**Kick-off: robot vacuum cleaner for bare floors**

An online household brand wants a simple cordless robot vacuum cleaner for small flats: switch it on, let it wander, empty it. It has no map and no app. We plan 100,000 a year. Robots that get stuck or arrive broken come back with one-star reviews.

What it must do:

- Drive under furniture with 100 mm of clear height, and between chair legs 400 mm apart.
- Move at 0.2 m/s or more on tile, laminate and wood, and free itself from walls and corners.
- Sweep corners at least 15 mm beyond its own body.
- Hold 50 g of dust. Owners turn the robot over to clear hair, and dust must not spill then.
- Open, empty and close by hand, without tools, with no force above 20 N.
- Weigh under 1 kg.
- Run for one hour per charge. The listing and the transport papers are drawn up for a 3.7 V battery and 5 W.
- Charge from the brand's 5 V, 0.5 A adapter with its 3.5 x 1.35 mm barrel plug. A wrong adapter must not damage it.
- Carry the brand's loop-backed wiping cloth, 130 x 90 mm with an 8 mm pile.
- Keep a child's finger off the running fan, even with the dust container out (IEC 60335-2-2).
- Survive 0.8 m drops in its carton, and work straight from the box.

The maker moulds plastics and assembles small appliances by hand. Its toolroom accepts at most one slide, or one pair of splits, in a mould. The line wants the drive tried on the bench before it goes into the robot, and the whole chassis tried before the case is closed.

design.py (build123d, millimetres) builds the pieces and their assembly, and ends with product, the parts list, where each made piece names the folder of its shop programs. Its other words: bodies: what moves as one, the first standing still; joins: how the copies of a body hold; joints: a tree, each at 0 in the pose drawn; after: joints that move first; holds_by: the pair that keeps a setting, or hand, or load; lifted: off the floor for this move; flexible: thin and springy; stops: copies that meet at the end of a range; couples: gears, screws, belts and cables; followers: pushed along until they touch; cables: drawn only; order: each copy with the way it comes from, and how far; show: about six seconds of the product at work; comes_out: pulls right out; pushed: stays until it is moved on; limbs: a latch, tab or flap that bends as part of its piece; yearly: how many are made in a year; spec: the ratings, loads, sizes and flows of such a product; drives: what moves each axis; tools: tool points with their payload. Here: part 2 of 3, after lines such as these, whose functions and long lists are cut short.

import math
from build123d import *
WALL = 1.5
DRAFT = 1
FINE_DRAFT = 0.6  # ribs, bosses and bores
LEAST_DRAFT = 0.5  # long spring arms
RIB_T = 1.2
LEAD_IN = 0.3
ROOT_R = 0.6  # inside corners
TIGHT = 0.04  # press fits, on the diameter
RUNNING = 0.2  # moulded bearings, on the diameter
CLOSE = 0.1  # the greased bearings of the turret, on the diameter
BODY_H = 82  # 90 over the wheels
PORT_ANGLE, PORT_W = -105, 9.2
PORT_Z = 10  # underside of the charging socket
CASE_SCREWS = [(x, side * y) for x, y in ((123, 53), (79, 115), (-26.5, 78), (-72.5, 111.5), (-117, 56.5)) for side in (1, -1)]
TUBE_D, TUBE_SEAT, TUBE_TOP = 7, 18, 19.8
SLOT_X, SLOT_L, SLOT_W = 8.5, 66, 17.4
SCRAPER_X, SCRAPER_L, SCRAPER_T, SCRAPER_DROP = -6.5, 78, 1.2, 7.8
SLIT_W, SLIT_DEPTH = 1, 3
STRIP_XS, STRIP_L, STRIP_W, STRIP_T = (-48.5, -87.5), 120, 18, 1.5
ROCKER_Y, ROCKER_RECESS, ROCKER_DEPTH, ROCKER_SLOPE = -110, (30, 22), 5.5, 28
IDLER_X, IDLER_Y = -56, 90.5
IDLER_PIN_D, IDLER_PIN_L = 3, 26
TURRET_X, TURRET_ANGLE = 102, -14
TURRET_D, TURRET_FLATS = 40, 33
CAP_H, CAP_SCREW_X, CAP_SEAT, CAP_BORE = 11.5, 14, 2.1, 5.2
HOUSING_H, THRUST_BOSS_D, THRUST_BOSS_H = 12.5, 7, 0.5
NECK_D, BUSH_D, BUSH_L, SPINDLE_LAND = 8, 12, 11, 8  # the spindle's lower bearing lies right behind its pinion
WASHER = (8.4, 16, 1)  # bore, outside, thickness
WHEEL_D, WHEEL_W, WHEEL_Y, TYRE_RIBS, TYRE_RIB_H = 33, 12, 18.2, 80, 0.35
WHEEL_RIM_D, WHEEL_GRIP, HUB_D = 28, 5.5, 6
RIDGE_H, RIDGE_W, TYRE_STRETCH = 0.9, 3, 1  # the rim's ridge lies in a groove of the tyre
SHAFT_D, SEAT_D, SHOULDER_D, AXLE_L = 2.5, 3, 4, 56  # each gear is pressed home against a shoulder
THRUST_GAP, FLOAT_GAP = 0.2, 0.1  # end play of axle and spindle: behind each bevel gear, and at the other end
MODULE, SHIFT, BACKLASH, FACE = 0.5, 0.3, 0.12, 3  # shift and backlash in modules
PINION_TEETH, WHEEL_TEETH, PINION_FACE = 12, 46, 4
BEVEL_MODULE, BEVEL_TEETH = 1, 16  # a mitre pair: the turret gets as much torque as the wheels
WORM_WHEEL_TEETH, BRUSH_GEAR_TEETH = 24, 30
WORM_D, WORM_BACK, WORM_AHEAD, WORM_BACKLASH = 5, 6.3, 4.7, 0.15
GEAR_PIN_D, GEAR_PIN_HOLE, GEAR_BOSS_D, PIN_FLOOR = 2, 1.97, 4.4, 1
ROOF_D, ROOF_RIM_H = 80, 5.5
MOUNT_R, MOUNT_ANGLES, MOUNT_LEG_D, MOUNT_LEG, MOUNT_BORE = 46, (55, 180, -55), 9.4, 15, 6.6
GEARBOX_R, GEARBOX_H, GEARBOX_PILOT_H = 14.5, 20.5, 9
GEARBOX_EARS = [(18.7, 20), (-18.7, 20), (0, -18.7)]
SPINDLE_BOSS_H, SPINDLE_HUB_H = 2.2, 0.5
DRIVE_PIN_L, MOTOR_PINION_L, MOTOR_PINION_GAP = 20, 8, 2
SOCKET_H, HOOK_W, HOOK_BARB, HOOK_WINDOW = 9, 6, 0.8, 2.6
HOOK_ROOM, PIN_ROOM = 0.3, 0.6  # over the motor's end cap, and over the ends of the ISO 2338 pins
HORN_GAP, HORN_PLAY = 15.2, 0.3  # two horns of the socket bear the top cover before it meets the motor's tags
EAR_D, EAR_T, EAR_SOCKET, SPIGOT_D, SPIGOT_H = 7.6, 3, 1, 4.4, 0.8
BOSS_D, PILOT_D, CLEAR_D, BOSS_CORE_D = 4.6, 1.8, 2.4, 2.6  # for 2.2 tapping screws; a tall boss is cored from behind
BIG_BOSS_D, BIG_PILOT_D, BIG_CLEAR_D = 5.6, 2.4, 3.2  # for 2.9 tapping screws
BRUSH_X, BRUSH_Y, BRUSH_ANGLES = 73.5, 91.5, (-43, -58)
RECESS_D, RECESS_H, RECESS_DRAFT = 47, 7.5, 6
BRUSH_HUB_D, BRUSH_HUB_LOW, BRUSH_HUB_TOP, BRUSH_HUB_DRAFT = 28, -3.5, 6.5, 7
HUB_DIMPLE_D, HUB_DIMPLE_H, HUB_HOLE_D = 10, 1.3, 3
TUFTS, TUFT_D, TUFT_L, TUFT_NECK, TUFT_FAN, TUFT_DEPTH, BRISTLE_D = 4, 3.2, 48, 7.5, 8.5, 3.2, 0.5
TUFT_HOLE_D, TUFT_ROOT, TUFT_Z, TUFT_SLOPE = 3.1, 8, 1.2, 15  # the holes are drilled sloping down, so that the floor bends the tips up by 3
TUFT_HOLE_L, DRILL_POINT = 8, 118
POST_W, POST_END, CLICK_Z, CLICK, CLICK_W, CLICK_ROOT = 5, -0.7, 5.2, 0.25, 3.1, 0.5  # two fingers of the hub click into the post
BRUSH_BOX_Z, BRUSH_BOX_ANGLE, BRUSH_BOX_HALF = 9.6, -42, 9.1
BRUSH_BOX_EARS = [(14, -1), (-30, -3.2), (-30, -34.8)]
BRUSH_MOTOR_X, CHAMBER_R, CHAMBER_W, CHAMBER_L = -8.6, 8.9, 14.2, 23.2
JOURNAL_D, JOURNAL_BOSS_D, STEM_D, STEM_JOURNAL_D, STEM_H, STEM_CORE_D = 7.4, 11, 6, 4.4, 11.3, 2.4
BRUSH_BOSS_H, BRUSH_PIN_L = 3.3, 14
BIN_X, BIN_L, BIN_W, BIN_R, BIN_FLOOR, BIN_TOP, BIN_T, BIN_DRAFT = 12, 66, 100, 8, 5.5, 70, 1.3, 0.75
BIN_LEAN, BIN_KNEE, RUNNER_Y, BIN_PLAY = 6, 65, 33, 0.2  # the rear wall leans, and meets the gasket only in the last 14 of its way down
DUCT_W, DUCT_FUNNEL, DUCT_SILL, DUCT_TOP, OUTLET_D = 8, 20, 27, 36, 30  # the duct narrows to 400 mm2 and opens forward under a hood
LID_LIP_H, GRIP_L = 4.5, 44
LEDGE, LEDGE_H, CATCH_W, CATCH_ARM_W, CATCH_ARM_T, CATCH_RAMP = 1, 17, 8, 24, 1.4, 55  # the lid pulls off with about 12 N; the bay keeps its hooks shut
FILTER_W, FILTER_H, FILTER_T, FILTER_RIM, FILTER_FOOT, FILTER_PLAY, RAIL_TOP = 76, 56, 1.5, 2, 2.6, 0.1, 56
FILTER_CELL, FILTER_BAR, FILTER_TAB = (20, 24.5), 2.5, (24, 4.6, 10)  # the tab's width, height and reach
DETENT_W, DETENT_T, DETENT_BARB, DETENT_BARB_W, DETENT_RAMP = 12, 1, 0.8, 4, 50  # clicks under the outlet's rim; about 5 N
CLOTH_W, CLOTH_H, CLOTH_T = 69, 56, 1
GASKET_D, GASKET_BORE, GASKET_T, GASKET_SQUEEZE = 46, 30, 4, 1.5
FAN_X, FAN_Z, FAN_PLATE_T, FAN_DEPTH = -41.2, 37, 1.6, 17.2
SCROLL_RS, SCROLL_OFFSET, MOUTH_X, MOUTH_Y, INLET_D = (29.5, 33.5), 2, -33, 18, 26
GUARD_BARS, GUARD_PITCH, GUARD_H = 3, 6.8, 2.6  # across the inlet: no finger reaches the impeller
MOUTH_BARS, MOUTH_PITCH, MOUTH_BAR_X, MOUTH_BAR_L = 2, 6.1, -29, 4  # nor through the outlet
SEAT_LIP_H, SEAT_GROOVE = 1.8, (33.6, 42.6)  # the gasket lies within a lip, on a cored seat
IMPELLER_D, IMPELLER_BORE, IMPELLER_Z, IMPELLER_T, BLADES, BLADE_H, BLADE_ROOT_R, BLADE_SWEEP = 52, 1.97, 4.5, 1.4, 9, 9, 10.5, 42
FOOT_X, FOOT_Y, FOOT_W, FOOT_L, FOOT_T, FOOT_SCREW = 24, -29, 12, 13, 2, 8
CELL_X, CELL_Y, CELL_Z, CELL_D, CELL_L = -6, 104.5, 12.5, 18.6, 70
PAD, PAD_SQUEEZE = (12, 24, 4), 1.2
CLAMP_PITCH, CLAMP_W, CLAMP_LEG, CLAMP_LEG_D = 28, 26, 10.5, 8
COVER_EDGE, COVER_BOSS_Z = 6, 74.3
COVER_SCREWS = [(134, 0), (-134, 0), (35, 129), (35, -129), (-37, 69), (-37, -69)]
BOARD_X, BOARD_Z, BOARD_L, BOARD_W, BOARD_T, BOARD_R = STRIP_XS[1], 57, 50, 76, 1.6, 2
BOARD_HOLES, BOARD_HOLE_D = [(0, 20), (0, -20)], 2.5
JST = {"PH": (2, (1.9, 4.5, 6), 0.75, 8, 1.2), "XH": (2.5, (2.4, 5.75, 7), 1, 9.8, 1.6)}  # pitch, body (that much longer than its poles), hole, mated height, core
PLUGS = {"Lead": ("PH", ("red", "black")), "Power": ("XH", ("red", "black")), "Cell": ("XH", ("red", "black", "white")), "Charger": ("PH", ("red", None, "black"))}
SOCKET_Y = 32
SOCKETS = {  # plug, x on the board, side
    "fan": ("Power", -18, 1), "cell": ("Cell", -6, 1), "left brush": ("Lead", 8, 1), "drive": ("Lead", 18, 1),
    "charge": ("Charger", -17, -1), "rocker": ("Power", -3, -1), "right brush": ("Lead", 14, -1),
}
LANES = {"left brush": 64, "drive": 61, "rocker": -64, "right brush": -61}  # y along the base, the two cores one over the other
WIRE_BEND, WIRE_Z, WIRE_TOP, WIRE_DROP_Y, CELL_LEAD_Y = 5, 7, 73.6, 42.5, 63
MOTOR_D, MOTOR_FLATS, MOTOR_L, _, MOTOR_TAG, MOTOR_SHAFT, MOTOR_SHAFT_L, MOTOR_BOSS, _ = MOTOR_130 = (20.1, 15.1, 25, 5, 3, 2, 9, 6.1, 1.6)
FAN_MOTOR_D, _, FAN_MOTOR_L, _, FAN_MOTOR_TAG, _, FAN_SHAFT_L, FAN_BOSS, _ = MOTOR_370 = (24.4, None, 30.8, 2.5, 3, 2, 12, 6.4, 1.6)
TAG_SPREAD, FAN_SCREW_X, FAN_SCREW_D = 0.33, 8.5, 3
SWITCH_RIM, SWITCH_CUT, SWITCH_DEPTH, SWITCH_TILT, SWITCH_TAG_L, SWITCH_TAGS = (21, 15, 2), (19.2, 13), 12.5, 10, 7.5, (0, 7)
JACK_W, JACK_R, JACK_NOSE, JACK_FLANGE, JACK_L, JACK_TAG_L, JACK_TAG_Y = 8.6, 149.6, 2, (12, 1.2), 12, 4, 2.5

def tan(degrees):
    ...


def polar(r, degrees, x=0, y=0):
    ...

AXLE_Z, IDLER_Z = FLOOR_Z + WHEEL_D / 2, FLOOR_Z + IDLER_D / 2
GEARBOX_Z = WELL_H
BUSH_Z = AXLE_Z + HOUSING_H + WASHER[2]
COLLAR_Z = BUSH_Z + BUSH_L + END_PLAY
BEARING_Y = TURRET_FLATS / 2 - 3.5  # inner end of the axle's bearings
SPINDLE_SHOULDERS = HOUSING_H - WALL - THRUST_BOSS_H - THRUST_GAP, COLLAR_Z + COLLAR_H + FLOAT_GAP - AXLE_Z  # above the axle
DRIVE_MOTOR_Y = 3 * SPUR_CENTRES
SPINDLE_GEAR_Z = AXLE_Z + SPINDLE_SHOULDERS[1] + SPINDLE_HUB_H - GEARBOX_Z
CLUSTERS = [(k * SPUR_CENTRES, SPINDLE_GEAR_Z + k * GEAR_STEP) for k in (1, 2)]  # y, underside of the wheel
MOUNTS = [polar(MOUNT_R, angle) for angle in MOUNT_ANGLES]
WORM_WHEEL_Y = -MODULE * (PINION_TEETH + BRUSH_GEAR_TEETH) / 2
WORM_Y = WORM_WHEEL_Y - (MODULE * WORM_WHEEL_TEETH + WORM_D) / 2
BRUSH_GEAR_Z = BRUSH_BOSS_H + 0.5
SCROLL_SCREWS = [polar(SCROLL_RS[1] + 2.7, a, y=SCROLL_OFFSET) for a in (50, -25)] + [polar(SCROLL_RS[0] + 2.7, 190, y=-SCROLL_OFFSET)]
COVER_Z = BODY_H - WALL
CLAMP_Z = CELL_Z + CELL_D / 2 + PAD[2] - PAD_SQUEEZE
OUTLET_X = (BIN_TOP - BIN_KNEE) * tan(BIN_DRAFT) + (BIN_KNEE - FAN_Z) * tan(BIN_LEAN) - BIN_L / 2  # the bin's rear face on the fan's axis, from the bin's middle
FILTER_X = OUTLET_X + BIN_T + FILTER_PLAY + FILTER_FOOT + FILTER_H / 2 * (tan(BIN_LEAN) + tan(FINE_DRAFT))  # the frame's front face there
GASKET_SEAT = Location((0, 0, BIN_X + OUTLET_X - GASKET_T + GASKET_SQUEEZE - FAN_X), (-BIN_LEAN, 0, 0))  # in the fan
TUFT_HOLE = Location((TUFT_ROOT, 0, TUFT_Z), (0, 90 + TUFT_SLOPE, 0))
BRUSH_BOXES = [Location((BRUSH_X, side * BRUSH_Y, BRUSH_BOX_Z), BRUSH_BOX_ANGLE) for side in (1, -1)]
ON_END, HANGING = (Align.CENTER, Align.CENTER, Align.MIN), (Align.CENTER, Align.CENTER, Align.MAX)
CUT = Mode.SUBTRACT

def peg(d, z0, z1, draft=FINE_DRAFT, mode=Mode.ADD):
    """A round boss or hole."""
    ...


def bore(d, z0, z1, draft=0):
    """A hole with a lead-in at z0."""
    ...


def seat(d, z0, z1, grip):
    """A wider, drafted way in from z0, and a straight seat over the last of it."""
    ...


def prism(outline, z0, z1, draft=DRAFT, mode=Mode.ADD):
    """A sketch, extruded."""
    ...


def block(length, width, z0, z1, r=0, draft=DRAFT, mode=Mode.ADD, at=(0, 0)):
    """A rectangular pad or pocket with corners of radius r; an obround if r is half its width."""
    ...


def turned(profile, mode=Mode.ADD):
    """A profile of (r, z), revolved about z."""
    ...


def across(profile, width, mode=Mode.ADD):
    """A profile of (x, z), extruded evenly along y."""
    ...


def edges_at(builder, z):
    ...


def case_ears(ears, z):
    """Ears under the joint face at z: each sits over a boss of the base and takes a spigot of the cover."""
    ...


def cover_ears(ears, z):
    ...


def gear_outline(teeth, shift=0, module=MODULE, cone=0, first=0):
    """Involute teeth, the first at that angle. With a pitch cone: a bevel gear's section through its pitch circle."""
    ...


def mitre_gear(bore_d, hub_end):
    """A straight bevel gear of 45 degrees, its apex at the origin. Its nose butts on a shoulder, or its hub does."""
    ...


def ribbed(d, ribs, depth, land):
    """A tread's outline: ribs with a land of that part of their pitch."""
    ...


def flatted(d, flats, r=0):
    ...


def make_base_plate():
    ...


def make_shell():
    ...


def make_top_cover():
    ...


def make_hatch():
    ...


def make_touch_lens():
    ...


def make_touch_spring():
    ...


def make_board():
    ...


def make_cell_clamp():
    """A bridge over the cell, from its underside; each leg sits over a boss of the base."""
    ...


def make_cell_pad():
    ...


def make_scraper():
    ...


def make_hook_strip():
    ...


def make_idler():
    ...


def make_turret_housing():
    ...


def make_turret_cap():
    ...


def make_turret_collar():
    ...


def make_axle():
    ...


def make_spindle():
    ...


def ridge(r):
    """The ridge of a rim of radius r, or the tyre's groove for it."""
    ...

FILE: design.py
def make_wheel_hub():
    """From the tyre's inner edge outward."""
    nose, rim_r = TURRET_FLATS / 2 + 0.2 - WHEEL_Y, WHEEL_RIM_D / 2
    edge_r = rim_r - (WHEEL_W - RIDGE_W) / 2 * tan(DRAFT)
    with BuildPart() as hub:
        turned([(0, 0), (edge_r - LEAD_IN, 0), (edge_r, LEAD_IN), *ridge(rim_r), (edge_r, WHEEL_W - 0.5), (edge_r - 0.5, WHEEL_W), (0, WHEEL_W)])
        peg(WHEEL_RIM_D - 2 * WALL, 0, WHEEL_W - WALL, DRAFT, CUT)
        peg(HUB_D, WHEEL_W - WALL, nose, DRAFT)
        fillet(edges_at(hub, WHEEL_W - WALL), ROOT_R)
        seat(SHAFT_D - TIGHT, nose, AXLE_L / 2 - WHEEL_Y, WHEEL_GRIP)
    return hub.part


def make_tyre():
    with BuildPart() as tyre:
        prism(ribbed(WHEEL_D, TYRE_RIBS, TYRE_RIB_H, 0.4), 0, WHEEL_W, 0)
        bore_r, edge_r = (WHEEL_RIM_D - TYRE_STRETCH) / 2, WHEEL_D / 2 - 0.6  # stretched over the rim
        turned([(bore_r, WHEEL_W), *ridge(bore_r)[::-1], (bore_r, 0), (edge_r, 0), (edge_r + 1, 1), (edge_r + 1, WHEEL_W - 1), (edge_r, WHEEL_W)], Mode.INTERSECT)
    return tyre.part


def make_bevel_pinion():
    with BuildPart() as pinion:
        mitre_gear(SHAFT_D, SPINDLE_SHOULDERS[0])
    return pinion.part


def make_bevel_wheel():
    with BuildPart() as wheel:
        mitre_gear(SEAT_D, BEARING_Y - THRUST_GAP)
    return wheel.part


# Drive gearbox. With the turret it is a module, which is tried on the bench and then dropped into the well.
def make_gear_case():
    middle, bush, boss_top = (0, DRIVE_MOTOR_Y / 2), BUSH_Z - GEARBOX_Z, GEARBOX_H + EAR_SOCKET
    with BuildPart() as case:
        # The roof of the well, with a rim, and a rib and a hollow leg for each boss of the base
        peg(ROOF_D, 0, ROOF_RIM_H, DRAFT)
        peg(ROOF_D - 2 * WALL, ROOF_RIM_H, WALL, DRAFT, CUT)
        with Locations(*[Rot(0, 0, angle) for angle in MOUNT_ANGLES]):
            block(ROOF_D / 2 - 1, RIB_T, WALL, ROOF_RIM_H, draft=FINE_DRAFT, at=(ROOF_D / 4, 0))
            block(MOUNT_R + MOUNT_LEG_D - ROOF_D / 2, MOUNT_LEG_D + 0.4, 0, WALL + EAR_SOCKET, MOUNT_LEG_D, at=((MOUNT_R + ROOF_D / 2) / 2 + 0.2, 0))
        with Locations(*MOUNTS):
            peg(MOUNT_LEG_D, 0, -MOUNT_LEG)
            peg(MOUNT_BORE, WALL + EAR_SOCKET, WALL + EAR_SOCKET - MOUNT_LEG, DRAFT, CUT)
            peg(BIG_BOSS_D + 0.6, -MOUNT_LEG, EAR_SOCKET - MOUNT_LEG, 10, CUT)
            peg(BIG_CLEAR_D, -MOUNT_LEG, 0, 0, CUT)
        # The gears' chamber, and the bosses of its cover
        block(2 * GEARBOX_R, DRIVE_MOTOR_Y + 2 * GEARBOX_R, 0, GEARBOX_H, GEARBOX_R, FINE_DRAFT, at=middle)
        block(2 * (GEARBOX_R - WALL), DRIVE_MOTOR_Y + 2 * (GEARBOX_R - WALL), GEARBOX_H, WALL, GEARBOX_R, FINE_DRAFT, CUT, middle)
        with Locations(*GEARBOX_EARS):
            peg(BOSS_D, boss_top, WALL - 0.5, -FINE_DRAFT)
            bore(PILOT_D, boss_top, boss_top - GEARBOX_PILOT_H, FINE_DRAFT)
            peg(BOSS_CORE_D, 0, boss_top - GEARBOX_PILOT_H - RIB_T, FINE_DRAFT, CUT)
        # The bush tapers as the turret's neck does
        peg(BUSH_D, 0, bush)
        peg(BUSH_D, WALL, bush + BUSH_L)
        bore(NECK_D + CLOSE - 2 * WASHER[2] * tan(FINE_DRAFT), bush, bush + BUSH_L, FINE_DRAFT)
        for y, z in CLUSTERS:
            with Locations((0, y)):
                peg(GEAR_BOSS_D, WALL, z - PINION_FACE - 0.1)
                bore(GEAR_PIN_HOLE, z - PINION_FACE - 0.1, PIN_FLOOR)
    return case.part


def make_gear_cover():
    top, flat, horns = GEARBOX_H + WALL, MOTOR_FLATS / 2, COVER_Z - HORN_PLAY - GEARBOX_Z
    catch, root = top + MOTOR_L + HOOK_ROOM, flat + MOTOR_L * tan(FINE_DRAFT)
    flare = 0.1 + 2 * (horns - top) * tan(FINE_DRAFT)
    with BuildPart() as cover:
        block(2 * GEARBOX_R, DRIVE_MOTOR_Y + 2 * GEARBOX_R, GEARBOX_H, top, GEARBOX_R, at=(0, DRIVE_MOTOR_Y / 2))
        for x, y in GEARBOX_EARS:  # each ear sits over a boss of the case
            block(*((EAR_D + 4, EAR_D) if x else (EAR_D, EAR_D + 4)), GEARBOX_H, top + EAR_SOCKET, EAR_D, at=(x - math.copysign(2, x), y) if x else (0, y + 2))
        with Locations(*GEARBOX_EARS):
            peg(BOSS_D + 0.3, GEARBOX_H, GEARBOX_H + EAR_SOCKET, 6, CUT)
            peg(CLEAR_D, GEARBOX_H, top + EAR_SOCKET, 0, CUT)
        peg(HUB_D, GEARBOX_H, GEARBOX_H - SPINDLE_BOSS_H)  # upper bearing of the spindle
        bore(SHAFT_D + RUNNING, GEARBOX_H - SPINDLE_BOSS_H, top)
        for y, z in CLUSTERS:
            with Locations((0, y)):
                peg(GEAR_BOSS_D, GEARBOX_H, z + FACE + 0.2)
                peg(GEAR_BOSS_D, top, PIN_FLOOR + DRIVE_PIN_L + PIN_ROOM + RIB_T)
                bore(GEAR_PIN_D + 0.1, z + FACE + 0.2, PIN_FLOOR + DRIVE_PIN_L + PIN_ROOM)
        with Locations((0, DRIVE_MOTOR_Y)):  # the motor's socket, its two horns and its two hooks
            prism(flatted(MOTOR_D + 3.8, MOTOR_FLATS + 3.2), top, horns, FINE_DRAFT)
            prism(flatted(MOTOR_D + flare, MOTOR_FLATS + flare), horns, top, FINE_DRAFT, CUT)
            block(HORN_GAP + 0.5, MOTOR_D + 4, horns, top + SOCKET_H, 0, FINE_DRAFT, CUT)
            block(HOOK_W + 3, MOTOR_D + 4, top + SOCKET_H, top, 0, FINE_DRAFT, CUT)
            bore(MOTOR_BOSS + 0.1, top, GEARBOX_H)
            with PolarLocations(0, 2, 90):
                block(1.6, HOOK_W, top, catch + 2.5, draft=FINE_DRAFT, at=(root + 0.8, 0))
                across([(root + 0.5, top), (root, top), (flat, catch), (flat - HOOK_BARB, catch), (flat - HOOK_BARB, catch + 0.5), (root + 0.5, catch + 2.5)], HOOK_W - 1)
                block(HOOK_WINDOW, HOOK_W, GEARBOX_H, top, 0, 0, CUT, (root - HOOK_WINDOW / 2, 0))
    return cover.part


def make_spindle_gear():
    with BuildPart() as gear:
        prism(gear_outline(WHEEL_TEETH, -SHIFT), 0, FACE, 0)
        peg(HUB_D, 0, -SPINDLE_HUB_H)
        bore(SHAFT_D - TIGHT, -SPINDLE_HUB_H, FACE)
    return gear.part


def make_cluster_gear():
    with BuildPart() as gear:
        prism(gear_outline(WHEEL_TEETH, -SHIFT), 0, FACE, 0)
        prism(gear_outline(PINION_TEETH, SHIFT, first=180 / PINION_TEETH), -PINION_FACE, 0, 0)
        bore(GEAR_PIN_D + RUNNING, -PINION_FACE, FACE)
    return gear.part


def make_motor_pinion():
    """The floor of its bore stops on the end of the shaft."""
    with BuildPart() as pinion:
        prism(gear_outline(PINION_TEETH, SHIFT, first=180 / PINION_TEETH), 0, MOTOR_PINION_L, 0)
        bore(MOTOR_SHAFT - TIGHT, MOTOR_PINION_L, MOTOR_PINION_L + MOTOR_PINION_GAP - MOTOR_SHAFT_L)
    return pinion.part


# Side brushes
def brush_box_half(z1):
    """Half of the gearbox, from the motor's axis to z1: a pocket for the motor and a chamber for the gears."""
    z0, floor = BRUSH_BOX_HALF, z1 + math.copysign(WALL, BRUSH_BOX_HALF - z1)
    motor_at = (BRUSH_MOTOR_X - MOTOR_L / 2, WORM_Y)
    for grow, z, mode in ((2 * WALL, z1, Mode.ADD), (0, floor, CUT)):
        block(MOTOR_L + 0.3 + grow, MOTOR_D + 0.1 + grow, z0, z, 0.5 + grow / 2, mode=mode, at=motor_at)
        block(CHAMBER_W + grow, CHAMBER_L + grow, z0, z, 1 + grow / 2, mode=mode, at=(0, -CHAMBER_L / 2))
        peg(2 * CHAMBER_R + grow, z0, z, DRAFT, mode)
    with Locations(Location((BRUSH_MOTOR_X, WORM_Y, z0), (0, 90, 0))):
        Cylinder(MOTOR_BOSS / 2 + 0.05, 5, mode=CUT)
    block(5, MOTOR_D - 3, z0, z0 + math.copysign(MOTOR_BOSS / 2 + 0.2, z1 - z0), 0, 5, CUT, (BRUSH_MOTOR_X - MOTOR_L - 1, WORM_Y))  # window for the tags


def brush_box_webs(z1):
    for x, y in BRUSH_BOX_EARS:
        toward = (-3.1, 0) if x > 0 else (0, math.copysign(3.3, WORM_Y - y))
        block(*((2.6, 5) if x > 0 else (5, 2.6)), BRUSH_BOX_HALF, z1, draft=0, at=(x + toward[0], y + toward[1]))


def make_brush_case():
    with BuildPart() as case:
        brush_box_half(0)
        brush_box_webs(BRUSH_BOX_HALF - EAR_T + EAR_SOCKET)
        case_ears(BRUSH_BOX_EARS, BRUSH_BOX_HALF)
        peg(JOURNAL_BOSS_D, 0, RECESS_H - BRUSH_BOX_Z, 3)
        peg(JOURNAL_BOSS_D - 0.6, WALL, BRUSH_GEAR_Z - 0.1)
        bore(JOURNAL_D + RUNNING, BRUSH_GEAR_Z - 0.1, RECESS_H - BRUSH_BOX_Z)
        with Locations((0, WORM_WHEEL_Y)):
            peg(GEAR_BOSS_D, WALL, BRUSH_BOSS_H)
            bore(GEAR_PIN_HOLE, BRUSH_BOSS_H, PIN_FLOOR)
    return case.part


def make_brush_cover():
    ceiling, wheel_top = 2 * BRUSH_BOX_HALF - WALL, BRUSH_BOX_HALF + FACE / 2 + 0.2
    with BuildPart() as cover:
        brush_box_half(2 * BRUSH_BOX_HALF)
        brush_box_webs(BRUSH_BOX_HALF + WALL)
        cover_ears(BRUSH_BOX_EARS, BRUSH_BOX_HALF)
        peg(STEM_JOURNAL_D + 3, ceiling, STEM_H + 0.2)
        bore(STEM_JOURNAL_D + RUNNING, STEM_H + 0.2, ceiling)
        with Locations((0, WORM_WHEEL_Y)):
            peg(GEAR_BOSS_D, ceiling, wheel_top)
            bore(GEAR_PIN_D + 0.1, wheel_top, PIN_FLOOR + BRUSH_PIN_L + 0.5)
    return cover.part


def make_worm():
    """Single start, right-handed; the origin is where it meets its wheel."""
    lead, root, past = math.pi * MODULE, WORM_D / 2 - 1.25 * MODULE, WORM_D / 2 + MODULE + 0.1
    half = lambda r: (lead / 2 + WORM_BACKLASH) / 2 + (r - WORM_D / 2) * tan(20)
    with BuildSketch(Plane.XZ) as section:
        Polygon((root, -half(root)), (past, -half(past)), (past, half(past)), (root, half(root)), align=None)
    groove = Solid.sweep(section.sketch.face(), Edge.make_helix(lead, lead, WORM_D / 2), is_frenet=True)
    with BuildPart() as worm:
        peg(WORM_D + 2 * MODULE, -WORM_BACK, WORM_AHEAD, 0)
        for turn in range(-4, 4):
            add(groove.moved(Pos(0, 0, turn * lead)), mode=CUT, clean=False)
        bore(MOTOR_SHAFT - TIGHT, -WORM_BACK, BRUSH_MOTOR_X + MOTOR_SHAFT_L)
    return worm.part


def make_worm_wheel():
    """The origin is level with the worm."""
    low = BRUSH_BOSS_H + 0.1 - BRUSH_BOX_HALF
    with BuildPart() as wheel:
        prism(gear_outline(WORM_WHEEL_TEETH), -FACE / 2, FACE / 2, 0)
        prism(gear_outline(PINION_TEETH, SHIFT), low, -FACE / 2, 0)
        bore(GEAR_PIN_D + RUNNING, low, FACE / 2)
    return wheel.part


def make_brush_gear():
    shoulder, end, top = BRUSH_HUB_TOP - BRUSH_BOX_Z, POST_END - BRUSH_BOX_Z, STEM_H + 3
    with BuildPart() as gear:
        prism(gear_outline(BRUSH_GEAR_TEETH, -SHIFT), BRUSH_GEAR_Z, BRUSH_GEAR_Z + FACE, 0)
        peg(JOURNAL_D, BRUSH_GEAR_Z, shoulder, 0)
        block(POST_W, POST_W, shoulder, end, 0.5, 0)
        chamfer(gear.edges().group_by(Axis.Z)[0], 0.45)
        with Locations((0, 0, CLICK_Z - BRUSH_BOX_Z)), PolarLocations(POST_W / 2, 4):
            across([(0.1, -0.7), (-CLICK, -0.35), (-CLICK, 0.35), (0.1, 0.7)], POST_W + 1, CUT)
        peg(STEM_D, BRUSH_GEAR_Z + FACE, STEM_H)
        peg(STEM_JOURNAL_D, STEM_H, top, 0)
        peg(STEM_CORE_D, top, end + 3, mode=CUT)
    return gear.part


def make_brush_hub(drilled=True):
    floor, rim_d = BRUSH_HUB_LOW + WALL, BRUSH_HUB_D + 2 * (BRUSH_HUB_TOP - BRUSH_HUB_LOW) * tan(BRUSH_HUB_DRAFT)
    with BuildPart() as hub:
        peg(rim_d, BRUSH_HUB_TOP, BRUSH_HUB_LOW, BRUSH_HUB_DRAFT)
        fillet(hub.edges().sort_by(Axis.Z)[0], 1.2)
        peg(rim_d - 2 * WALL, BRUSH_HUB_TOP, floor, BRUSH_HUB_DRAFT, CUT)
        with PolarLocations(0, TUFTS):  # anchors of the tufts
            block(8.4, TUFT_D + 2.6, floor, TUFT_Z + TUFT_D / 2 + 1.2, draft=2, at=(TUFT_ROOT + 2.2, 0))
        peg(HUB_DIMPLE_D + 2.4, floor, POST_END)
        block(POST_W + 2.5, POST_W + 4, POST_END, BRUSH_HUB_TOP, 0.5, FINE_DRAFT)
        peg(HUB_DIMPLE_D, BRUSH_HUB_LOW, BRUSH_HUB_LOW + HUB_DIMPLE_H, 20, CUT)
        peg(HUB_HOLE_D, BRUSH_HUB_LOW, POST_END, 0, CUT)
        block(POST_W, POST_W + 0.1, BRUSH_HUB_TOP, POST_END, 0.4, 0, CUT)
        for side in (1, -1):  # slits that free the fingers
            block(POST_W + 4, 1.2, BRUSH_HUB_TOP, CLICK_ROOT, draft=FINE_DRAFT, mode=CUT, at=(0, side * (CLICK_W / 2 + 0.5)))
        with Locations((0, 0, CLICK_Z)), PolarLocations(POST_W / 2, 2):
            across([(0.1, -0.6), (-CLICK, -0.25), (-CLICK, 0.25), (0.1, 0.6)], CLICK_W - 0.4)
        if drilled:
            r = TUFT_HOLE_D / 2
            with PolarLocations(0, TUFTS), Locations(TUFT_HOLE):
                turned([(0, -r / tan(DRILL_POINT / 2)), (r, 0), (r, TUFT_HOLE_L), (0, TUFT_HOLE_L)], CUT)
    return hub.part


def make_tuft():
    pitch = (TUFT_D - BRISTLE_D - 0.2) / 4
    rows = [(pitch * (i + j / 2), pitch * j * math.sqrt(3) / 2) for i in range(-2, 3) for j in range(-2, 3) if abs(i + j) <= 2]
    bristles = []
    for y, x in rows:
        root = Vector(x, y, TUFT_NECK - 0.5)
        tip = Vector(x * TUFT_DEPTH / (4 * pitch), (y + x / 8) * TUFT_FAN / (4 * pitch), TUFT_L)
        bristles.append(Solid.make_cylinder(BRISTLE_D / 2, (tip - root).length, Plane(root, z_dir=tip - root)))
    with BuildPart() as tuft:
        peg(TUFT_D, 0, TUFT_NECK, 0)
        add(bristles)
    return tuft.part


# Dust bin
def bin_body(inset, low, mode=Mode.ADD):
    """The bin's outside, or its room at that inset, from low up to the rim. The rear wall leans below the knee."""
    levels = []
    for z in (low, BIN_KNEE, BIN_TOP):
        taper = inset + (BIN_TOP - z) * tan(BIN_DRAFT)
        lean = max(BIN_KNEE - z, 0) * (tan(BIN_LEAN) - tan(BIN_DRAFT))
        with BuildSketch(Plane.XY.offset(z), mode=Mode.PRIVATE) as level:
            with Locations((lean / 2, 0)):
                RectangleRounded(BIN_L - 2 * taper - lean, BIN_W - 2 * taper, BIN_R - inset)
        levels.append(level.sketch)
    loft(levels, ruled=True, mode=mode)


def duct_window(mode=Mode.ADD):
    """The opening under the duct's hood. It faces forward, away from the filter, and dust that falls cannot enter it."""
    face, top = SLOT_X - BIN_X + DUCT_W / 2 - 0.5, DUCT_TOP + BIN_T + 1
    across([(face, DUCT_SILL), (face + 3, DUCT_SILL), (face + 3, top), (face - (top - DUCT_SILL) * tan(3), top)], SLOT_L - SLOT_W - 1, mode)


def make_bin():
    floor, duct, straight = BIN_FLOOR + BIN_T, (SLOT_X - BIN_X, 0), SLOT_L - SLOT_W
    mouth = SLOT_W - 1 - 2 * BIN_T
    throat_z = (mouth - DUCT_W) / 2 / tan(DUCT_FUNNEL)
    rail_x, sill = FILTER_X - (FAN_Z - floor + 0.5) * tan(FINE_DRAFT), FAN_Z - FILTER_H / 2
    with BuildPart() as room:
        bin_body(BIN_T, floor)
        fillet(edges_at(room, floor), 2.5 - BIN_T)
        for side in (1, -1):  # rails and sill of the filter's pocket
            block(16, 2.1, floor - 0.5, RAIL_TOP, draft=FINE_DRAFT, mode=CUT, at=(rail_x - 5.9, side * (FILTER_W / 2 + FILTER_PLAY + 1.05)))
            block(2.1, 5, floor - 0.5, RAIL_TOP, draft=FINE_DRAFT, mode=CUT, at=(rail_x + 1.05, side * (FILTER_W / 2 - 0.3)))
            block(4, RIB_T, floor - 0.5, sill, draft=0, mode=CUT, at=(rail_x - 2, side * FILTER_W / 4))
    with BuildPart() as bin_:
        bin_body(0, BIN_FLOOR)
        fillet(edges_at(bin_, BIN_FLOOR), 2.5)
        for side in (1, -1):
            with Locations((-BIN_L / 2, side * RUNNER_Y)):  # runners, which keep the wall off the gasket on the way down
                block(10, 2.2, BIN_KNEE, BIN_FLOOR + 1, draft=FINE_DRAFT, at=(5.2, 0))
                across([(0, BIN_FLOOR + 7), (0, BIN_FLOOR), (4, BIN_FLOOR)], 3, CUT)
            block(CATCH_W + 1, LEDGE + 0.6, BIN_TOP, BIN_TOP - LEDGE_H, draft=BIN_DRAFT, at=(0, side * (BIN_W + LEDGE - 0.6) / 2))
        add(room.part, mode=CUT)
        with Locations(duct):
            block(SLOT_W - 1, SLOT_L - 1, BIN_FLOOR, 0, SLOT_W)  # collar through the base
            chamfer(edges_at(bin_, 0), LEAD_IN)
            block(DUCT_W + 2 * BIN_T, straight + DUCT_W + 2 * BIN_T, floor, DUCT_TOP + BIN_T, SLOT_W)
            block(DUCT_W + 2 * BIN_T + 1.6, straight + DUCT_W + 2 * BIN_T + 1.6, floor, throat_z + 1, SLOT_W, 25)
            block(mouth, straight + mouth, 0, throat_z + 0.5, SLOT_W, DUCT_FUNNEL, CUT)
            block(DUCT_W, straight + DUCT_W, floor, DUCT_TOP, SLOT_W, mode=CUT)
        duct_window(CUT)
        with Locations(Location((OUTLET_X, 0, FAN_Z), (0, 90, 0))):
            Cylinder(OUTLET_D / 2, 8, mode=CUT)
    return bin_.part


def catch_barb():
    """The barb of a hook of the lid, from the bin's side and rim: a ramp on, and a steeper ramp off."""
    corner, root = LEDGE - LEDGE_H * tan(BIN_DRAFT), LEDGE + 0.5
    tip = -LEDGE_H - 0.1 - corner / tan(CATCH_RAMP)
    return [(root, tip + root / tan(CATCH_RAMP)), (0, tip), (0, tip - 0.5), (root, tip - 3.5)]


def make_bin_lid():
    """It fits either way round."""
    lip = BIN_L - 2 * BIN_T - RUNNING, BIN_W - 2 * BIN_T - RUNNING
    with BuildPart() as lid:
        block(BIN_L, BIN_W, 0, BIN_T, BIN_R, 0)
        chamfer(edges_at(lid, BIN_T), 0.6)
        block(*lip, 0, -LID_LIP_H, BIN_R - BIN_T, BIN_DRAFT)
        chamfer(edges_at(lid, -LID_LIP_H), 0.5)
        block(lip[0] - 2.4, lip[1] - 2.4, -LID_LIP_H, 0, BIN_R - BIN_T - 1.2, BIN_DRAFT, CUT)
        with PolarLocations(BIN_W / 2, 2, 90):  # hooks, each under its window
            arm, end = LEDGE + 0.1, catch_barb()[-1][1]
            block(2 * (arm + CATCH_ARM_T), CATCH_ARM_W, 0, BIN_T, draft=0)
            block(CATCH_ARM_T, CATCH_ARM_W, 0, end, draft=LEAST_DRAFT, at=(arm + CATCH_ARM_T / 2, 0))
            across(catch_barb(), CATCH_W)
            block(arm + 0.6, CATCH_W + 1, 0, BIN_T, draft=0, mode=CUT, at=((arm - 0.6) / 2, 0))
        block(1.6, GRIP_L, BIN_T, COVER_Z - BIN_TOP - 0.2)  # grip; the hatch holds the bin down by it
        fillet(lid.edges().group_by(Axis.Z)[-1].filter_by(Axis.X), 4)
    return lid.part


def filter_back(y):
    """The rim of the filter's frame at that height, which lies against the bin's leaning wall."""
    return -FILTER_FOOT - (y + FILTER_H / 2) * tan(BIN_LEAN + FINE_DRAFT)


def detent_span():
    """Heights on the frame of the detent's root, of the outlet's rim, and of the detent's tip."""
    rim = math.sqrt(OUTLET_D**2 - DETENT_BARB_W**2) / 2 - 0.2
    return FILTER_CELL[1] + FILTER_BAR / 2, rim, rim - 3


def make_filter_frame():
    """A wedge-shaped tray, from its front face back: it seals all round on the bin's wall, and the air gathers in it behind the cloth."""
    top, (root, rim, tip) = FILTER_H / 2, detent_span()
    barb, (tab_w, tab_h, tab_reach) = DETENT_BARB + FILTER_PLAY, FILTER_TAB
    crest = rim - DETENT_BARB / tan(DETENT_RAMP)
    with BuildPart() as frame:
        block(FILTER_W, FILTER_H, 0, filter_back(top), 1.5, FINE_DRAFT)
        block(FILTER_W - 2 * FILTER_RIM, FILTER_H - 2 * FILTER_RIM, filter_back(top), -FILTER_T, 0.5, FINE_DRAFT, CUT)
        with GridLocations(FILTER_CELL[0] + FILTER_BAR, FILTER_CELL[1] + FILTER_BAR, 3, 2):
            block(*FILTER_CELL, 0, -FILTER_T, 2, 0, CUT)
        with Locations(Rot(0, 0, 90)):
            across([(y, filter_back(y)) for y in (-top - 1, top + 1)] + [(-top - 1, filter_back(top + 1))], FILTER_W + 1, CUT)
            across([(top - 1, 0), (root, 0), (root - 0.1, filter_back(root - 0.1) + DETENT_T), (tip, filter_back(tip) + DETENT_T), (tip, filter_back(tip)), (top - 1, filter_back(top - 1))], DETENT_W)
            across([(rim + 0.1, filter_back(rim + 0.1)), (crest, filter_back(rim) - barb), (crest - 0.5, filter_back(rim) - barb), (tip, filter_back(tip))], DETENT_BARB_W)
        block(tab_w, tab_h + 1, 0, -FILTER_T, 0, 0, at=(0, top + (tab_h - 1) / 2))  # pull tab; the lid stands just over it
        block(tab_w, FILTER_T, 0, tab_reach, draft=FINE_DRAFT, at=(0, top + tab_h - FILTER_T / 2))
    return frame.part


def make_filter_cloth():
    with BuildPart() as cloth:
        block(CLOTH_W, CLOTH_H, 0, CLOTH_T, 2, 0)
    return cloth.part


def make_fan_gasket():
    with BuildPart() as gasket:
        peg(GASKET_D, 0, GASKET_T, 0)
        peg(GASKET_BORE, 0, GASKET_T, 0, CUT)
    return gasket.part


# Fan
def scroll_outline(grow, mouth):
    """Two half circles and a straight outlet."""
    small, large = SCROLL_RS[0] + grow, SCROLL_RS[1] + grow
    low, high, sill = -SCROLL_OFFSET - small, SCROLL_OFFSET + large, MOUTH_Y - grow
    tongue = (-math.sqrt(small**2 - (sill + SCROLL_OFFSET) ** 2), sill)
    with BuildSketch() as outline:
        with BuildLine():
            ThreePointArc(tongue, (-small, -SCROLL_OFFSET), (0, low))
            ThreePointArc((0, low), (large, SCROLL_OFFSET), (0, high))
            Polyline((0, high), (mouth, high), (mouth, sill), tongue)
        make_face()
    return outline.sketch


def mouth_bars(z0, z1, draft, mode=Mode.ADD):
    """The bars across the scroll's outlet, or the plate's slots for their tips."""
    with Locations((MOUTH_BAR_X, (MOUTH_Y + SCROLL_OFFSET + SCROLL_RS[1]) / 2)), GridLocations(0, MOUTH_PITCH, 1, MOUTH_BARS):
        block(MOUTH_BAR_L, RIB_T, z0, z1, draft=draft, mode=mode)


def make_fan_scroll():
    high = FAN_DEPTH + 9
    with BuildPart() as ring:  # the gasket's seat leans as the bin's wall does
        peg(GASKET_D + 3.4, FAN_DEPTH, high, DRAFT)
        peg(SEAT_GROOVE[1], high, FAN_DEPTH, DRAFT, CUT)
        peg(SEAT_GROOVE[0], FAN_DEPTH, high, DRAFT)
        with Locations(GASKET_SEAT):
            peg(GASKET_D + 0.3, 0, SEAT_LIP_H, -BIN_LEAN - DRAFT, CUT)
            peg(2 * GASKET_D, SEAT_LIP_H, high, 0, CUT)
    with BuildPart() as scroll:
        prism(scroll_outline(WALL, MOUTH_X), FAN_PLATE_T, FAN_DEPTH)
        with Locations(*SCROLL_SCREWS):
            peg(BOSS_D + 0.4, FAN_PLATE_T, FAN_DEPTH)
            bore(PILOT_D, FAN_PLATE_T, FAN_PLATE_T + 6, FINE_DRAFT)
            peg(2.4, FAN_DEPTH, FAN_PLATE_T + 7.2, DRAFT, CUT)
        prism(scroll_outline(0, MOUTH_X - 3), FAN_PLATE_T, FAN_DEPTH - WALL, mode=CUT)
        mouth_bars(FAN_DEPTH - WALL, FAN_PLATE_T - 1, FINE_DRAFT)
        add(ring.part)
        peg(INLET_D, FAN_DEPTH - WALL, high, -15, CUT)
        with GridLocations(GUARD_PITCH, 0, GUARD_BARS, 1):
            block(WALL, INLET_D + 3, FAN_DEPTH - WALL, FAN_DEPTH - WALL + GUARD_H, draft=2)
    return scroll.part

def make_fan_plate():
    skirt = FOOT_X + FOOT_W / 2 + 1
    with BuildPart() as plate:
        prism(scroll_outline(WALL, MOUTH_X), 0, FAN_PLATE_T, 0)
        block(2 * skirt, 20, 0, FAN_PLATE_T, 2, 0, at=(0, FOOT_Y + 9))
        with Locations(*SCROLL_SCREWS):
            peg(EAR_D, 0, FAN_PLATE_T, 0)
            peg(CLEAR_D, 0, FAN_PLATE_T, 0, CUT)
        for r, y, angle in ((SCROLL_RS[1], SCROLL_OFFSET, 15), (SCROLL_RS[1], SCROLL_OFFSET, -65), (SCROLL_RS[0], -SCROLL_OFFSET, 215), (SCROLL_RS[1], SCROLL_OFFSET, 85)):
            with Locations(polar(r - 1.1, angle, y=y)):  # pegs that centre the scroll
                peg(2, FAN_PLATE_T, FAN_PLATE_T + 1.5, 8)
        for side in (1, -1):
            block(FOOT_W, FOOT_T + 0.17, 0, -FOOT_L, draft=FINE_DRAFT, at=(side * FOOT_X, FOOT_Y + FOOT_T / 2))
            block(CLEAR_D + 0.2, FOOT_T + 1, -FOOT_L, CLEAR_D / 2 - FOOT_SCREW, 0, FINE_DRAFT, CUT, (side * FOOT_X, FOOT_Y + FOOT_T / 2))
            for edge in (1, -1):
                with Locations(Location((side * FOOT_X + edge * (FOOT_W / 2 - 1.2), FOOT_Y + 1, 0), 90)):
                    with BuildSketch() as root:
                        Rectangle(11, WALL, align=(Align.MIN, Align.CENTER))
                    with BuildSketch(Plane.XY.offset(1 - FOOT_L)) as tip:
                        Rectangle(1, RIB_T, align=(Align.MIN, Align.CENTER))
                    add(loft(mode=Mode.PRIVATE))  # gusset
        bore(FAN_BOSS + 0.1, 0, FAN_PLATE_T)
        mouth_bars(0, FAN_PLATE_T, 0, CUT)
        with GridLocations(2 * FAN_SCREW_X, 0, 2, 1):
            peg(FAN_SCREW_D + 0.3, 0, FAN_PLATE_T, 0, CUT)
    return plate.part


def make_impeller():
    tip_r = IMPELLER_D / 2 - 1
    with BuildSketch() as blade:  # leaning back
        SlotArc(Edge.make_three_point_arc(polar(BLADE_ROOT_R, 0), polar((BLADE_ROOT_R + tip_r) / 2, -0.55 * BLADE_SWEEP), polar(tip_r, -BLADE_SWEEP)), 1.3)
    with BuildPart() as impeller:
        peg(IMPELLER_D, 0, IMPELLER_T, 3)
        with PolarLocations(0, BLADES):
            prism(blade.sketch, IMPELLER_T, IMPELLER_T + BLADE_H)
        peg(HUB_D + 0.6, IMPELLER_T, FAN_SHAFT_L - IMPELLER_Z + WALL, DRAFT)
        seat(IMPELLER_BORE, 0, FAN_SHAFT_L - IMPELLER_Z, 5)
    return impeller.part


# Bought parts
def motor(d, flats, length, cap, tag, shaft_d, shaft_l, boss, boss_h, screws=()):
    with BuildPart() as can:
        prism(flatted(d, flats), cap - length, 0, 0)
        fillet(can.faces().sort_by(Axis.Z)[-1].edges(), 0.9)
        prism(flatted(d - 0.2, flats and flats - 0.2), -length, cap - length, 0)
        peg(boss, 0, boss_h, 0)
        peg(shaft_d + 0.04, -boss_h - 1, boss_h, 0, CUT)
        peg(boss, -length, -length - tag / 2, 0)
        with Locations((-d * TAG_SPREAD, 0, -length), (d * TAG_SPREAD, 0, -length)):
            Box(0.4, d / 10, tag, align=HANGING)
        for x in screws:
            with Locations((x, 0)):
                peg(FAN_SCREW_D, 0, -3, 0, CUT)
    return can.part


def motor_shaft(d, flats, length, cap, tag, shaft_d, shaft_l, boss, boss_h):
    with BuildPart() as shaft:
        peg(shaft_d, -boss_h - 0.9, shaft_l, 0)
        chamfer(shaft.edges().group_by(Axis.Z)[-1], 0.2)
    return shaft.part


def make_switch_housing():
    (length, width, rim), (cut_l, cut_w) = SWITCH_RIM, SWITCH_CUT
    with BuildPart() as housing:
        block(length, width, 0, rim, 1, 0)
        chamfer(housing.faces().sort_by(Axis.Z)[-1].edges(), 0.5)
        block(cut_l - 0.3, cut_w - 0.3, -SWITCH_DEPTH, 0, 0, 0)
        with PolarLocations(cut_l / 2 - 0.2, 2):  # snap wedges, sprung out behind the panel
            across([(0, -WALL), (0.2, -WALL), (0.75, -WALL - 0.3), (0, -0.65 * SWITCH_DEPTH)], 0.44 * cut_w)
        block(cut_l - 2.3, cut_w - 1.7, -4.6, rim, 0, 0, CUT)
        with Locations(Location((0, 0, rim / 2), (90, 0, 0))):
            Cylinder(0.65, cut_w - 0.8, mode=CUT)
        with Locations(*[(x, 0, -SWITCH_DEPTH) for x in SWITCH_TAGS]):
            Box(0.8, 4.8, SWITCH_TAG_L, align=HANGING)
    return housing.part


def make_switch_rocker():
    r, crown = SWITCH_CUT[0] / 2 - 1.3, SWITCH_RIM[2] / 2 + 0.3
    with BuildPart() as rocker:
        with BuildSketch(Plane.XZ):
            Circle(r)
            Polygon((0, crown), (-r, crown + r * tan(SWITCH_TILT)), (-r, -2), (r, -2), (r, crown + r * tan(SWITCH_TILT)), align=None, mode=Mode.INTERSECT)
        extrude(amount=SWITCH_CUT[1] / 2 - 1, both=True)
        Cylinder(0.6, SWITCH_CUT[1] - 0.9, rotation=(90, 0, 0))
    return rocker.part


def make_charging_socket():
    """For a 3.5 x 1.35 barrel plug, which enters from +z."""
    with BuildPart() as socket:
        Box(JACK_W, JACK_W, JACK_L, align=HANGING)
        with Locations((0, 0, -JACK_NOSE)):
            Box(JACK_FLANGE[0], JACK_W, JACK_FLANGE[1], align=HANGING)
        peg(3.9, 0, -8.5, 0, CUT)
        peg(1.3, -8.5, -1, 0)
        with Locations((JACK_TAG_Y, 0, -JACK_L), (-JACK_TAG_Y, 0, -JACK_L)):
            Box(0.4, 1.6, JACK_TAG_L, align=HANGING)
    return socket.part


def jst_socket(series, poles):
    pitch, (more, width, high), hole, *_ = JST[series]
    length = more + len(poles) * pitch
    with BuildPart() as socket:
        Box(length, width, high, align=ON_END)
        block(length - 1, width - 1, 1, high, 0, 0, CUT)
        block(1.2, 1, 2, high, 0, 0, CUT, (0, width / 2 - 0.3))  # keyway
        with GridLocations(pitch, 0, len(poles), 1):
            peg(hole - 0.1, 0, -3.4, 0)
    return socket.part


def jst_plug(series, poles):
    pitch, (more, width, high), _, mated, _ = JST[series]
    length = more + len(poles) * pitch
    with BuildPart() as plug:
        block(length - 1 + TIGHT, width - 1 + TIGHT, 1, high, 0, 0)
        block(1, 1, 2.2, high, 0, 0, at=(0, width / 2 - 0.5))  # key
        block(length - 0.1, width, high, mated, 0, 0)
    return plug.part


def make_cell():
    with BuildPart() as cell:
        Cylinder(CELL_D / 2, CELL_L)
        chamfer(cell.edges().filter_by(GeomType.CIRCLE), 0.4)
    return cell.part


def make_washer():
    with BuildPart() as washer:
        peg(WASHER[1], 0, WASHER[2], 0)
        peg(WASHER[0], 0, WASHER[2], 0, CUT)
    return washer.part


def dowel(d, length):
    with BuildPart() as pin:
        peg(d, 0, length, 0)
        chamfer(pin.edges().filter_by(GeomType.CIRCLE), d / 10)
    return pin.part


def pan_screw(d, length, head_d, head_h, point):
    """A pan-head screw with a cross recess."""
    with BuildPart() as screw:
        peg(head_d, 0, head_h, 0)
        fillet(screw.edges().sort_by(Axis.Z)[-1], 0.45 * head_h)
        turned([(0, 0), (0, -length), (0.1 * d if point > 1 else d / 2 - point, -length), (d / 2, point - length), (d / 2, 0)])
        with PolarLocations(0, 2, 0, 180):
            across([(-0.3 * head_d, head_h), (-0.1 * head_d, 0.4 * head_h), (0.1 * head_d, 0.4 * head_h), (0.3 * head_d, head_h)], 0.22 * d, CUT)
    return screw.part


# Places
ON_BACK = Location((0, 0, BODY_H), (180, 0, 0))
OVER = Rot(180, 0, 0)
AHEAD = Location(Plane((0, 0, 0), x_dir=(0, 1, 0), z_dir=(1, 0, 0)))  # z ahead, y up
TURRET = ON_BACK * Location((TURRET_X, 0, AXLE_Z), TURRET_ANGLE)
WHEELS = [TURRET * Rot(-side * 90, 0, 0) * Pos(0, 0, WHEEL_Y) for side in (1, -1)]
GEARBOX = ON_BACK * Pos(TURRET_X, 0, GEARBOX_Z)
DRIVE_MOTOR = GEARBOX * Pos(0, DRIVE_MOTOR_Y, GEARBOX_H + WALL) * OVER
BOXES = [ON_BACK * box for box in BRUSH_BOXES]
BRUSH_MOTORS = [box * Pos(BRUSH_MOTOR_X, WORM_Y, BRUSH_BOX_HALF) * AHEAD for box in BOXES]
BRUSHES = [ON_BACK * Location((BRUSH_X, side * BRUSH_Y, 0), angle) for side, angle in zip((1, -1), BRUSH_ANGLES)]
BRUSH_TURNS = [angle - BRUSH_BOX_ANGLE for angle in BRUSH_ANGLES]
BRUSH_RATIO, SPUR_RATIO = BRUSH_GEAR_TEETH / PINION_TEETH, WHEEL_TEETH / PINION_TEETH
IDLERS = [ON_BACK * Location((IDLER_X, side * IDLER_Y, IDLER_Z), (-90, 0, 0)) for side in (1, -1)]
FAN = ON_BACK * Pos(FAN_X, 0, FAN_Z) * AHEAD
BIN = ON_BACK * Pos(BIN_X, 0, 0)
FILTER = BIN * Location((FILTER_X, 0, FAN_Z), (0, FINE_DRAFT, 0)) * AHEAD
SWITCH = ON_BACK * Location((0, ROCKER_Y, ROCKER_DEPTH), (0, 180, 0))
JACK = ON_BACK * Rot(0, 0, PORT_ANGLE) * Pos(JACK_R, 0, PORT_Z + JACK_W / 2) * AHEAD
BOARD = ON_BACK * Pos(BOARD_X, 0, BOARD_Z)
CLAMP = ON_BACK * Pos(CELL_X, CELL_Y, CLAMP_Z)
PLUG_PLACES = {kind: [BOARD * Pos(x, side * SOCKET_Y, BOARD_T) for plug, x, side in SOCKETS.values() if plug == kind] for kind in PLUGS}

if __name__ == "__main__":
    small_motor, small_shaft = motor(*MOTOR_130), motor_shaft(*MOTOR_130)
    case_screw, long_screw, short_screw = pan_screw(2.9, 9.5, 5.5, 2.4, 2.3), pan_screw(2.2, 9.5, 4.2, 1.8, 1.8), pan_screw(2.2, 6.5, 4.2, 1.8, 1.8)
    motor_screw, idler_pin, drive_pin, brush_pin = pan_screw(FAN_SCREW_D, 4, 5.6, 2.4, 0.3), dowel(IDLER_PIN_D, IDLER_PIN_L), dowel(GEAR_PIN_D, DRIVE_PIN_L), dowel(GEAR_PIN_D, BRUSH_PIN_L)
    idler, strip, wheel_hub, tyre, cluster = make_idler(), make_hook_strip(), make_wheel_hub(), make_tyre(), make_cluster_gear()
    brush_case, brush_cover, worm, worm_wheel, brush_gear = make_brush_case(), make_brush_cover(), make_worm(), make_worm_wheel(), make_brush_gear()
    brush_hub, tuft = make_brush_hub(), make_tuft()
    sockets, plugs = ({kind: model(*PLUGS[kind]) for kind in PLUGS} for model in (jst_socket, jst_plug))
    assembly = Compound(children=[
        ON_BACK * make_base_plate(),  # Base plate-1
        ON_BACK * make_shell(),  # Shell-1
        ON_BACK * make_top_cover(),  # Top cover-1
        ON_BACK * make_hatch(),  # Hatch-1
        *[ON_BACK * Pos(x, y, COVER_BOSS_Z - WALL) * OVER * short_screw for x, y in COVER_SCREWS],  # Cover screw
        *[ON_BACK * Pos(x, y, TUBE_SEAT) * OVER * case_screw for x, y in CASE_SCREWS],  # Case screw
        ON_BACK * Pos(SCRAPER_X - SCRAPER_T / 2, 0, (SLIT_DEPTH - SCRAPER_DROP) / 2) * AHEAD * make_scraper(),  # Scraper-1
        *[ON_BACK * Pos(x, 0, -STRIP_T) * strip for x in STRIP_XS],  # Hook strip
        *[place * idler for place in IDLERS],  # Idler
        *[place * Pos(0, 0, -IDLER_PIN_L / 2) * idler_pin for place in IDLERS],  # Idler pin
        TURRET * make_turret_housing(),  # Turret housing-1
        TURRET * make_turret_cap(),  # Turret cap-1
        *[TURRET * Pos(side * CAP_SCREW_X, 0, CAP_SEAT - CAP_H) * OVER * long_screw for side in (1, -1)],  # Cap screw
        TURRET * Pos(0, 0, HOUSING_H) * make_washer(),  # Thrust washer-1
        ON_BACK * Pos(TURRET_X, 0, COLLAR_Z) * make_turret_collar(),  # Turret collar-1
        TURRET * Rot(-90, 0, 0) * make_axle(),  # Axle-1
        *[place * wheel_hub for place in WHEELS],  # Wheel hub
        *[place * tyre for place in WHEELS],  # Tyre
        TURRET * Rot(-90, 0, 0) * Rot(0, 0, 180 / BEVEL_TEETH) * make_bevel_wheel(),  # Bevel wheel-1
        TURRET * make_bevel_pinion(),  # Bevel pinion-1
        TURRET * make_spindle(),  # Spindle-1
        GEARBOX * make_gear_case(),  # Gear case-1
        GEARBOX * make_gear_cover(),  # Gear cover-1
        GEARBOX * Location((0, 0, SPINDLE_GEAR_Z), 90) * make_spindle_gear(),  # Spindle gear-1
        *[GEARBOX * Location((0, y, z), 90) * cluster for y, z in CLUSTERS],  # Cluster gear
        *[GEARBOX * Pos(0, y, PIN_FLOOR) * drive_pin for y, z in CLUSTERS],  # Cluster pin
        GEARBOX * Location((0, DRIVE_MOTOR_Y, GEARBOX_H + WALL - MOTOR_PINION_GAP - MOTOR_PINION_L), 90) * make_motor_pinion(),  # Motor pinion-1
        DRIVE_MOTOR * small_motor,  # Drive motor-1
        DRIVE_MOTOR * small_shaft,  # Drive motor shaft-1
        *[GEARBOX * Pos(x, y, GEARBOX_H + WALL + EAR_SOCKET) * long_screw for x, y in GEARBOX_EARS],  # Gearbox screw
        *[GEARBOX * Pos(x, y, WALL + EAR_SOCKET - MOUNT_LEG) * case_screw for x, y in MOUNTS],  # Module screw
        *[box * brush_case for box in BOXES],  # Brush case
        *[box * brush_cover for box in BOXES],  # Brush cover
        *[box * Pos(x, y, BRUSH_BOX_HALF + WALL) * long_screw for box in BOXES for x, y in BRUSH_BOX_EARS],  # Gearbox screw
        *[place * small_motor for place in BRUSH_MOTORS],  # Brush motor
        *[place * small_shaft for place in BRUSH_MOTORS],  # Brush motor shaft
        *[place * Location((0, 0, -BRUSH_MOTOR_X), turn * BRUSH_RATIO * WORM_WHEEL_TEETH) * worm for place, turn in zip(BRUSH_MOTORS, BRUSH_TURNS)],  # Worm
        *[box * Location((0, WORM_WHEEL_Y, BRUSH_BOX_HALF), -turn * BRUSH_RATIO) * worm_wheel for box, turn in zip(BOXES, BRUSH_TURNS)],  # Worm wheel
        *[box * Pos(0, WORM_WHEEL_Y, PIN_FLOOR) * brush_pin for box in BOXES],  # Worm wheel pin
        *[box * Rot(0, 0, turn) * brush_gear for box, turn in zip(BOXES, BRUSH_TURNS)],  # Brush gear
        *[place * brush_hub for place in BRUSHES],  # Brush hub
        *[place * Rot(0, 0, 360 * k / TUFTS) * TUFT_HOLE * tuft for place in BRUSHES for k in range(TUFTS)],  # Bristle tuft
        FAN * make_fan_plate(),  # Fan plate-1
        FAN * make_fan_scroll(),  # Fan scroll-1
        FAN * Pos(0, 0, IMPELLER_Z) * make_impeller(),  # Impeller-1
        FAN * motor(*MOTOR_370, screws=(-FAN_SCREW_X, FAN_SCREW_X)),  # Fan motor-1
        FAN * motor_shaft(*MOTOR_370),  # Fan motor shaft-1
        *[FAN * Pos(side * FAN_SCREW_X, 0, FAN_PLATE_T) * motor_screw for side in (1, -1)],  # Motor screw
        *[FAN * Pos(x, y, 0) * OVER * short_screw for x, y in SCROLL_SCREWS],  # Scroll screw
        *[ON_BACK * Pos(FAN_X - FOOT_SCREW, side * FOOT_X, FAN_Z + FOOT_Y + FOOT_T) * short_screw for side in (1, -1)],  # Foot screw
        FAN * GASKET_SEAT * make_fan_gasket(),  # Fan gasket-1
        BIN * make_bin(),  # Dust bin-1
        BIN * Pos(0, 0, BIN_TOP) * make_bin_lid(),  # Bin lid-1
        FILTER * make_filter_frame(),  # Filter frame-1
        FILTER * make_filter_cloth(),  # Filter cloth-1
        SWITCH * make_switch_housing(),  # Rocker switch-1
        SWITCH * Location((0, 0, SWITCH_RIM[2] / 2), (0, -SWITCH_TILT, 0)) * make_switch_rocker(),  # Switch rocker-1
        JACK * make_charging_socket(),  # Charging socket-1
        ON_BACK * Location((CELL_X, CELL_Y, CELL_Z), (90, 0, 0)) * make_cell(),  # Cell-1
        CLAMP * Pos(0, 0, -PAD[2]) * make_cell_pad(),  # Cell pad-1
        CLAMP * make_cell_clamp(),  # Cell clamp-1
        *[CLAMP * Pos(side * CLAMP_PITCH / 2, 0, EAR_SOCKET + WALL - CLAMP_LEG) * short_screw for side in (1, -1)],  # Clamp screw
        BOARD * make_board(),  # Control board-1
        *[BOARD * Pos(x, y, BOARD_T) * short_screw for x, y in BOARD_HOLES],  # Board screw
        *[place * sockets["Lead"] for place in PLUG_PLACES["Lead"]],  # Lead socket
        *[place * plugs["Lead"] for place in PLUG_PLACES["Lead"]],  # Lead plug
        *[place * sockets["Power"] for place in PLUG_PLACES["Power"]],  # Power socket
        *[place * plugs["Power"] for place in PLUG_PLACES["Power"]],  # Power plug
        *[place * sockets["Cell"] for place in PLUG_PLACES["Cell"]],  # Cell socket
        *[place * plugs["Cell"] for place in PLUG_PLACES["Cell"]],  # Cell plug
        *[place * sockets["Charger"] for place in PLUG_PLACES["Charger"]],  # Charger socket
        *[place * plugs["Charger"] for place in PLUG_PLACES["Charger"]],  # Charger plug
        BOARD * Pos(0, 0, BOARD_T) * make_touch_spring(),  # Touch spring-1
        ON_BACK * Pos(BOARD_X, 0, COVER_Z) * make_touch_lens(),  # Touch lens-1
    ])


def point(place, x=0, y=0, z=0):
    return [round(v, 3) for v in (place * Pos(x, y, z)).position]


def way(place, x=0, y=0, z=1):
    return [round(v, 5) for v in (place * Pos(x, y, z)).position - place.position]


def copies(name, count, first=1):
    return [f"{name}-{k}" for k in range(first, first + count)]


def made(name, material, finish, **more):
    return {name: {"folder": name.lower().replace(" ", "_"), "material": material, "finish": finish, **more}}


def hinge(name, on, moves, place, **more):
    return {"name": name, "type": "hinge", "on": on, "moves": moves, "at": point(place), "axis": way(place), **more}


def put(names, side, travel):
    return {"put": [names] if isinstance(names, str) else names, "from": side, "travel": travel}


def wire(corners, d, colour):
    """One core along the corners, with a round bend at each."""
    corners = [Vector(c) for c in corners]
    ways = [(b - a).normalized() for a, b in zip(corners, corners[1:])]
    stations = [(corners[0], ways[0])]
    for corner, before, after in zip(corners[1:], ways, ways[1:]):
        reach = WIRE_BEND * tan(before.get_angle(after) / 2)
        stations += [(corner - before * reach, before), (corner + after * reach, after)]
    stations.append((corners[-1], ways[-1]))
    return {"d": d, "finish": f"{colour} pvc", "through": [["body", point(ON_BACK, *at), way(ON_BACK, *toward)] for at, toward in stations]}


def lead(socket, route):
    """The cores from a plug, up, and on along route(x of the core, its place in the plug from -1 to 1)."""
    plug, x, side = SOCKETS[socket]
    series, poles = PLUGS[plug]
    pitch, *_, mated, d = JST[series]
    cores = []
    for k, colour in enumerate(poles):
        offset = k - (len(poles) - 1) / 2
        core_x, y = BOARD_X + x + offset * pitch, side * SOCKET_Y
        if colour:
            cores.append(wire([(core_x, y, BOARD_Z + BOARD_T + mated), (core_x, y, WIRE_TOP), *route(core_x, (offset > 0) - (offset < 0))], d, colour))
    return cores


def down(x, side, z):
    """Over the board's edge."""
    return [(x, side * WIRE_DROP_Y, WIRE_TOP), (x, side * WIRE_DROP_Y, z)]


def along_base(socket, x, sign, end_x, end_z):
    """Down to the base, through the combs to end_x, and up. The rear core lies on top."""
    plug, _, side = SOCKETS[socket]
    lane, z = LANES[socket], WIRE_Z - sign * (JST[PLUGS[plug][0]][-1] + 0.05) / 2
    return [*down(x, side, z), (x, lane, z), (end_x, lane, z), (end_x, lane, end_z)]


def to_tag(place, x, z, run):
    """The last two corners before a tag that points along the unit's -z."""
    return [tuple((ON_BACK.inverse() * place * Pos(x, 0, z - back)).position) for back in (run, 0)]
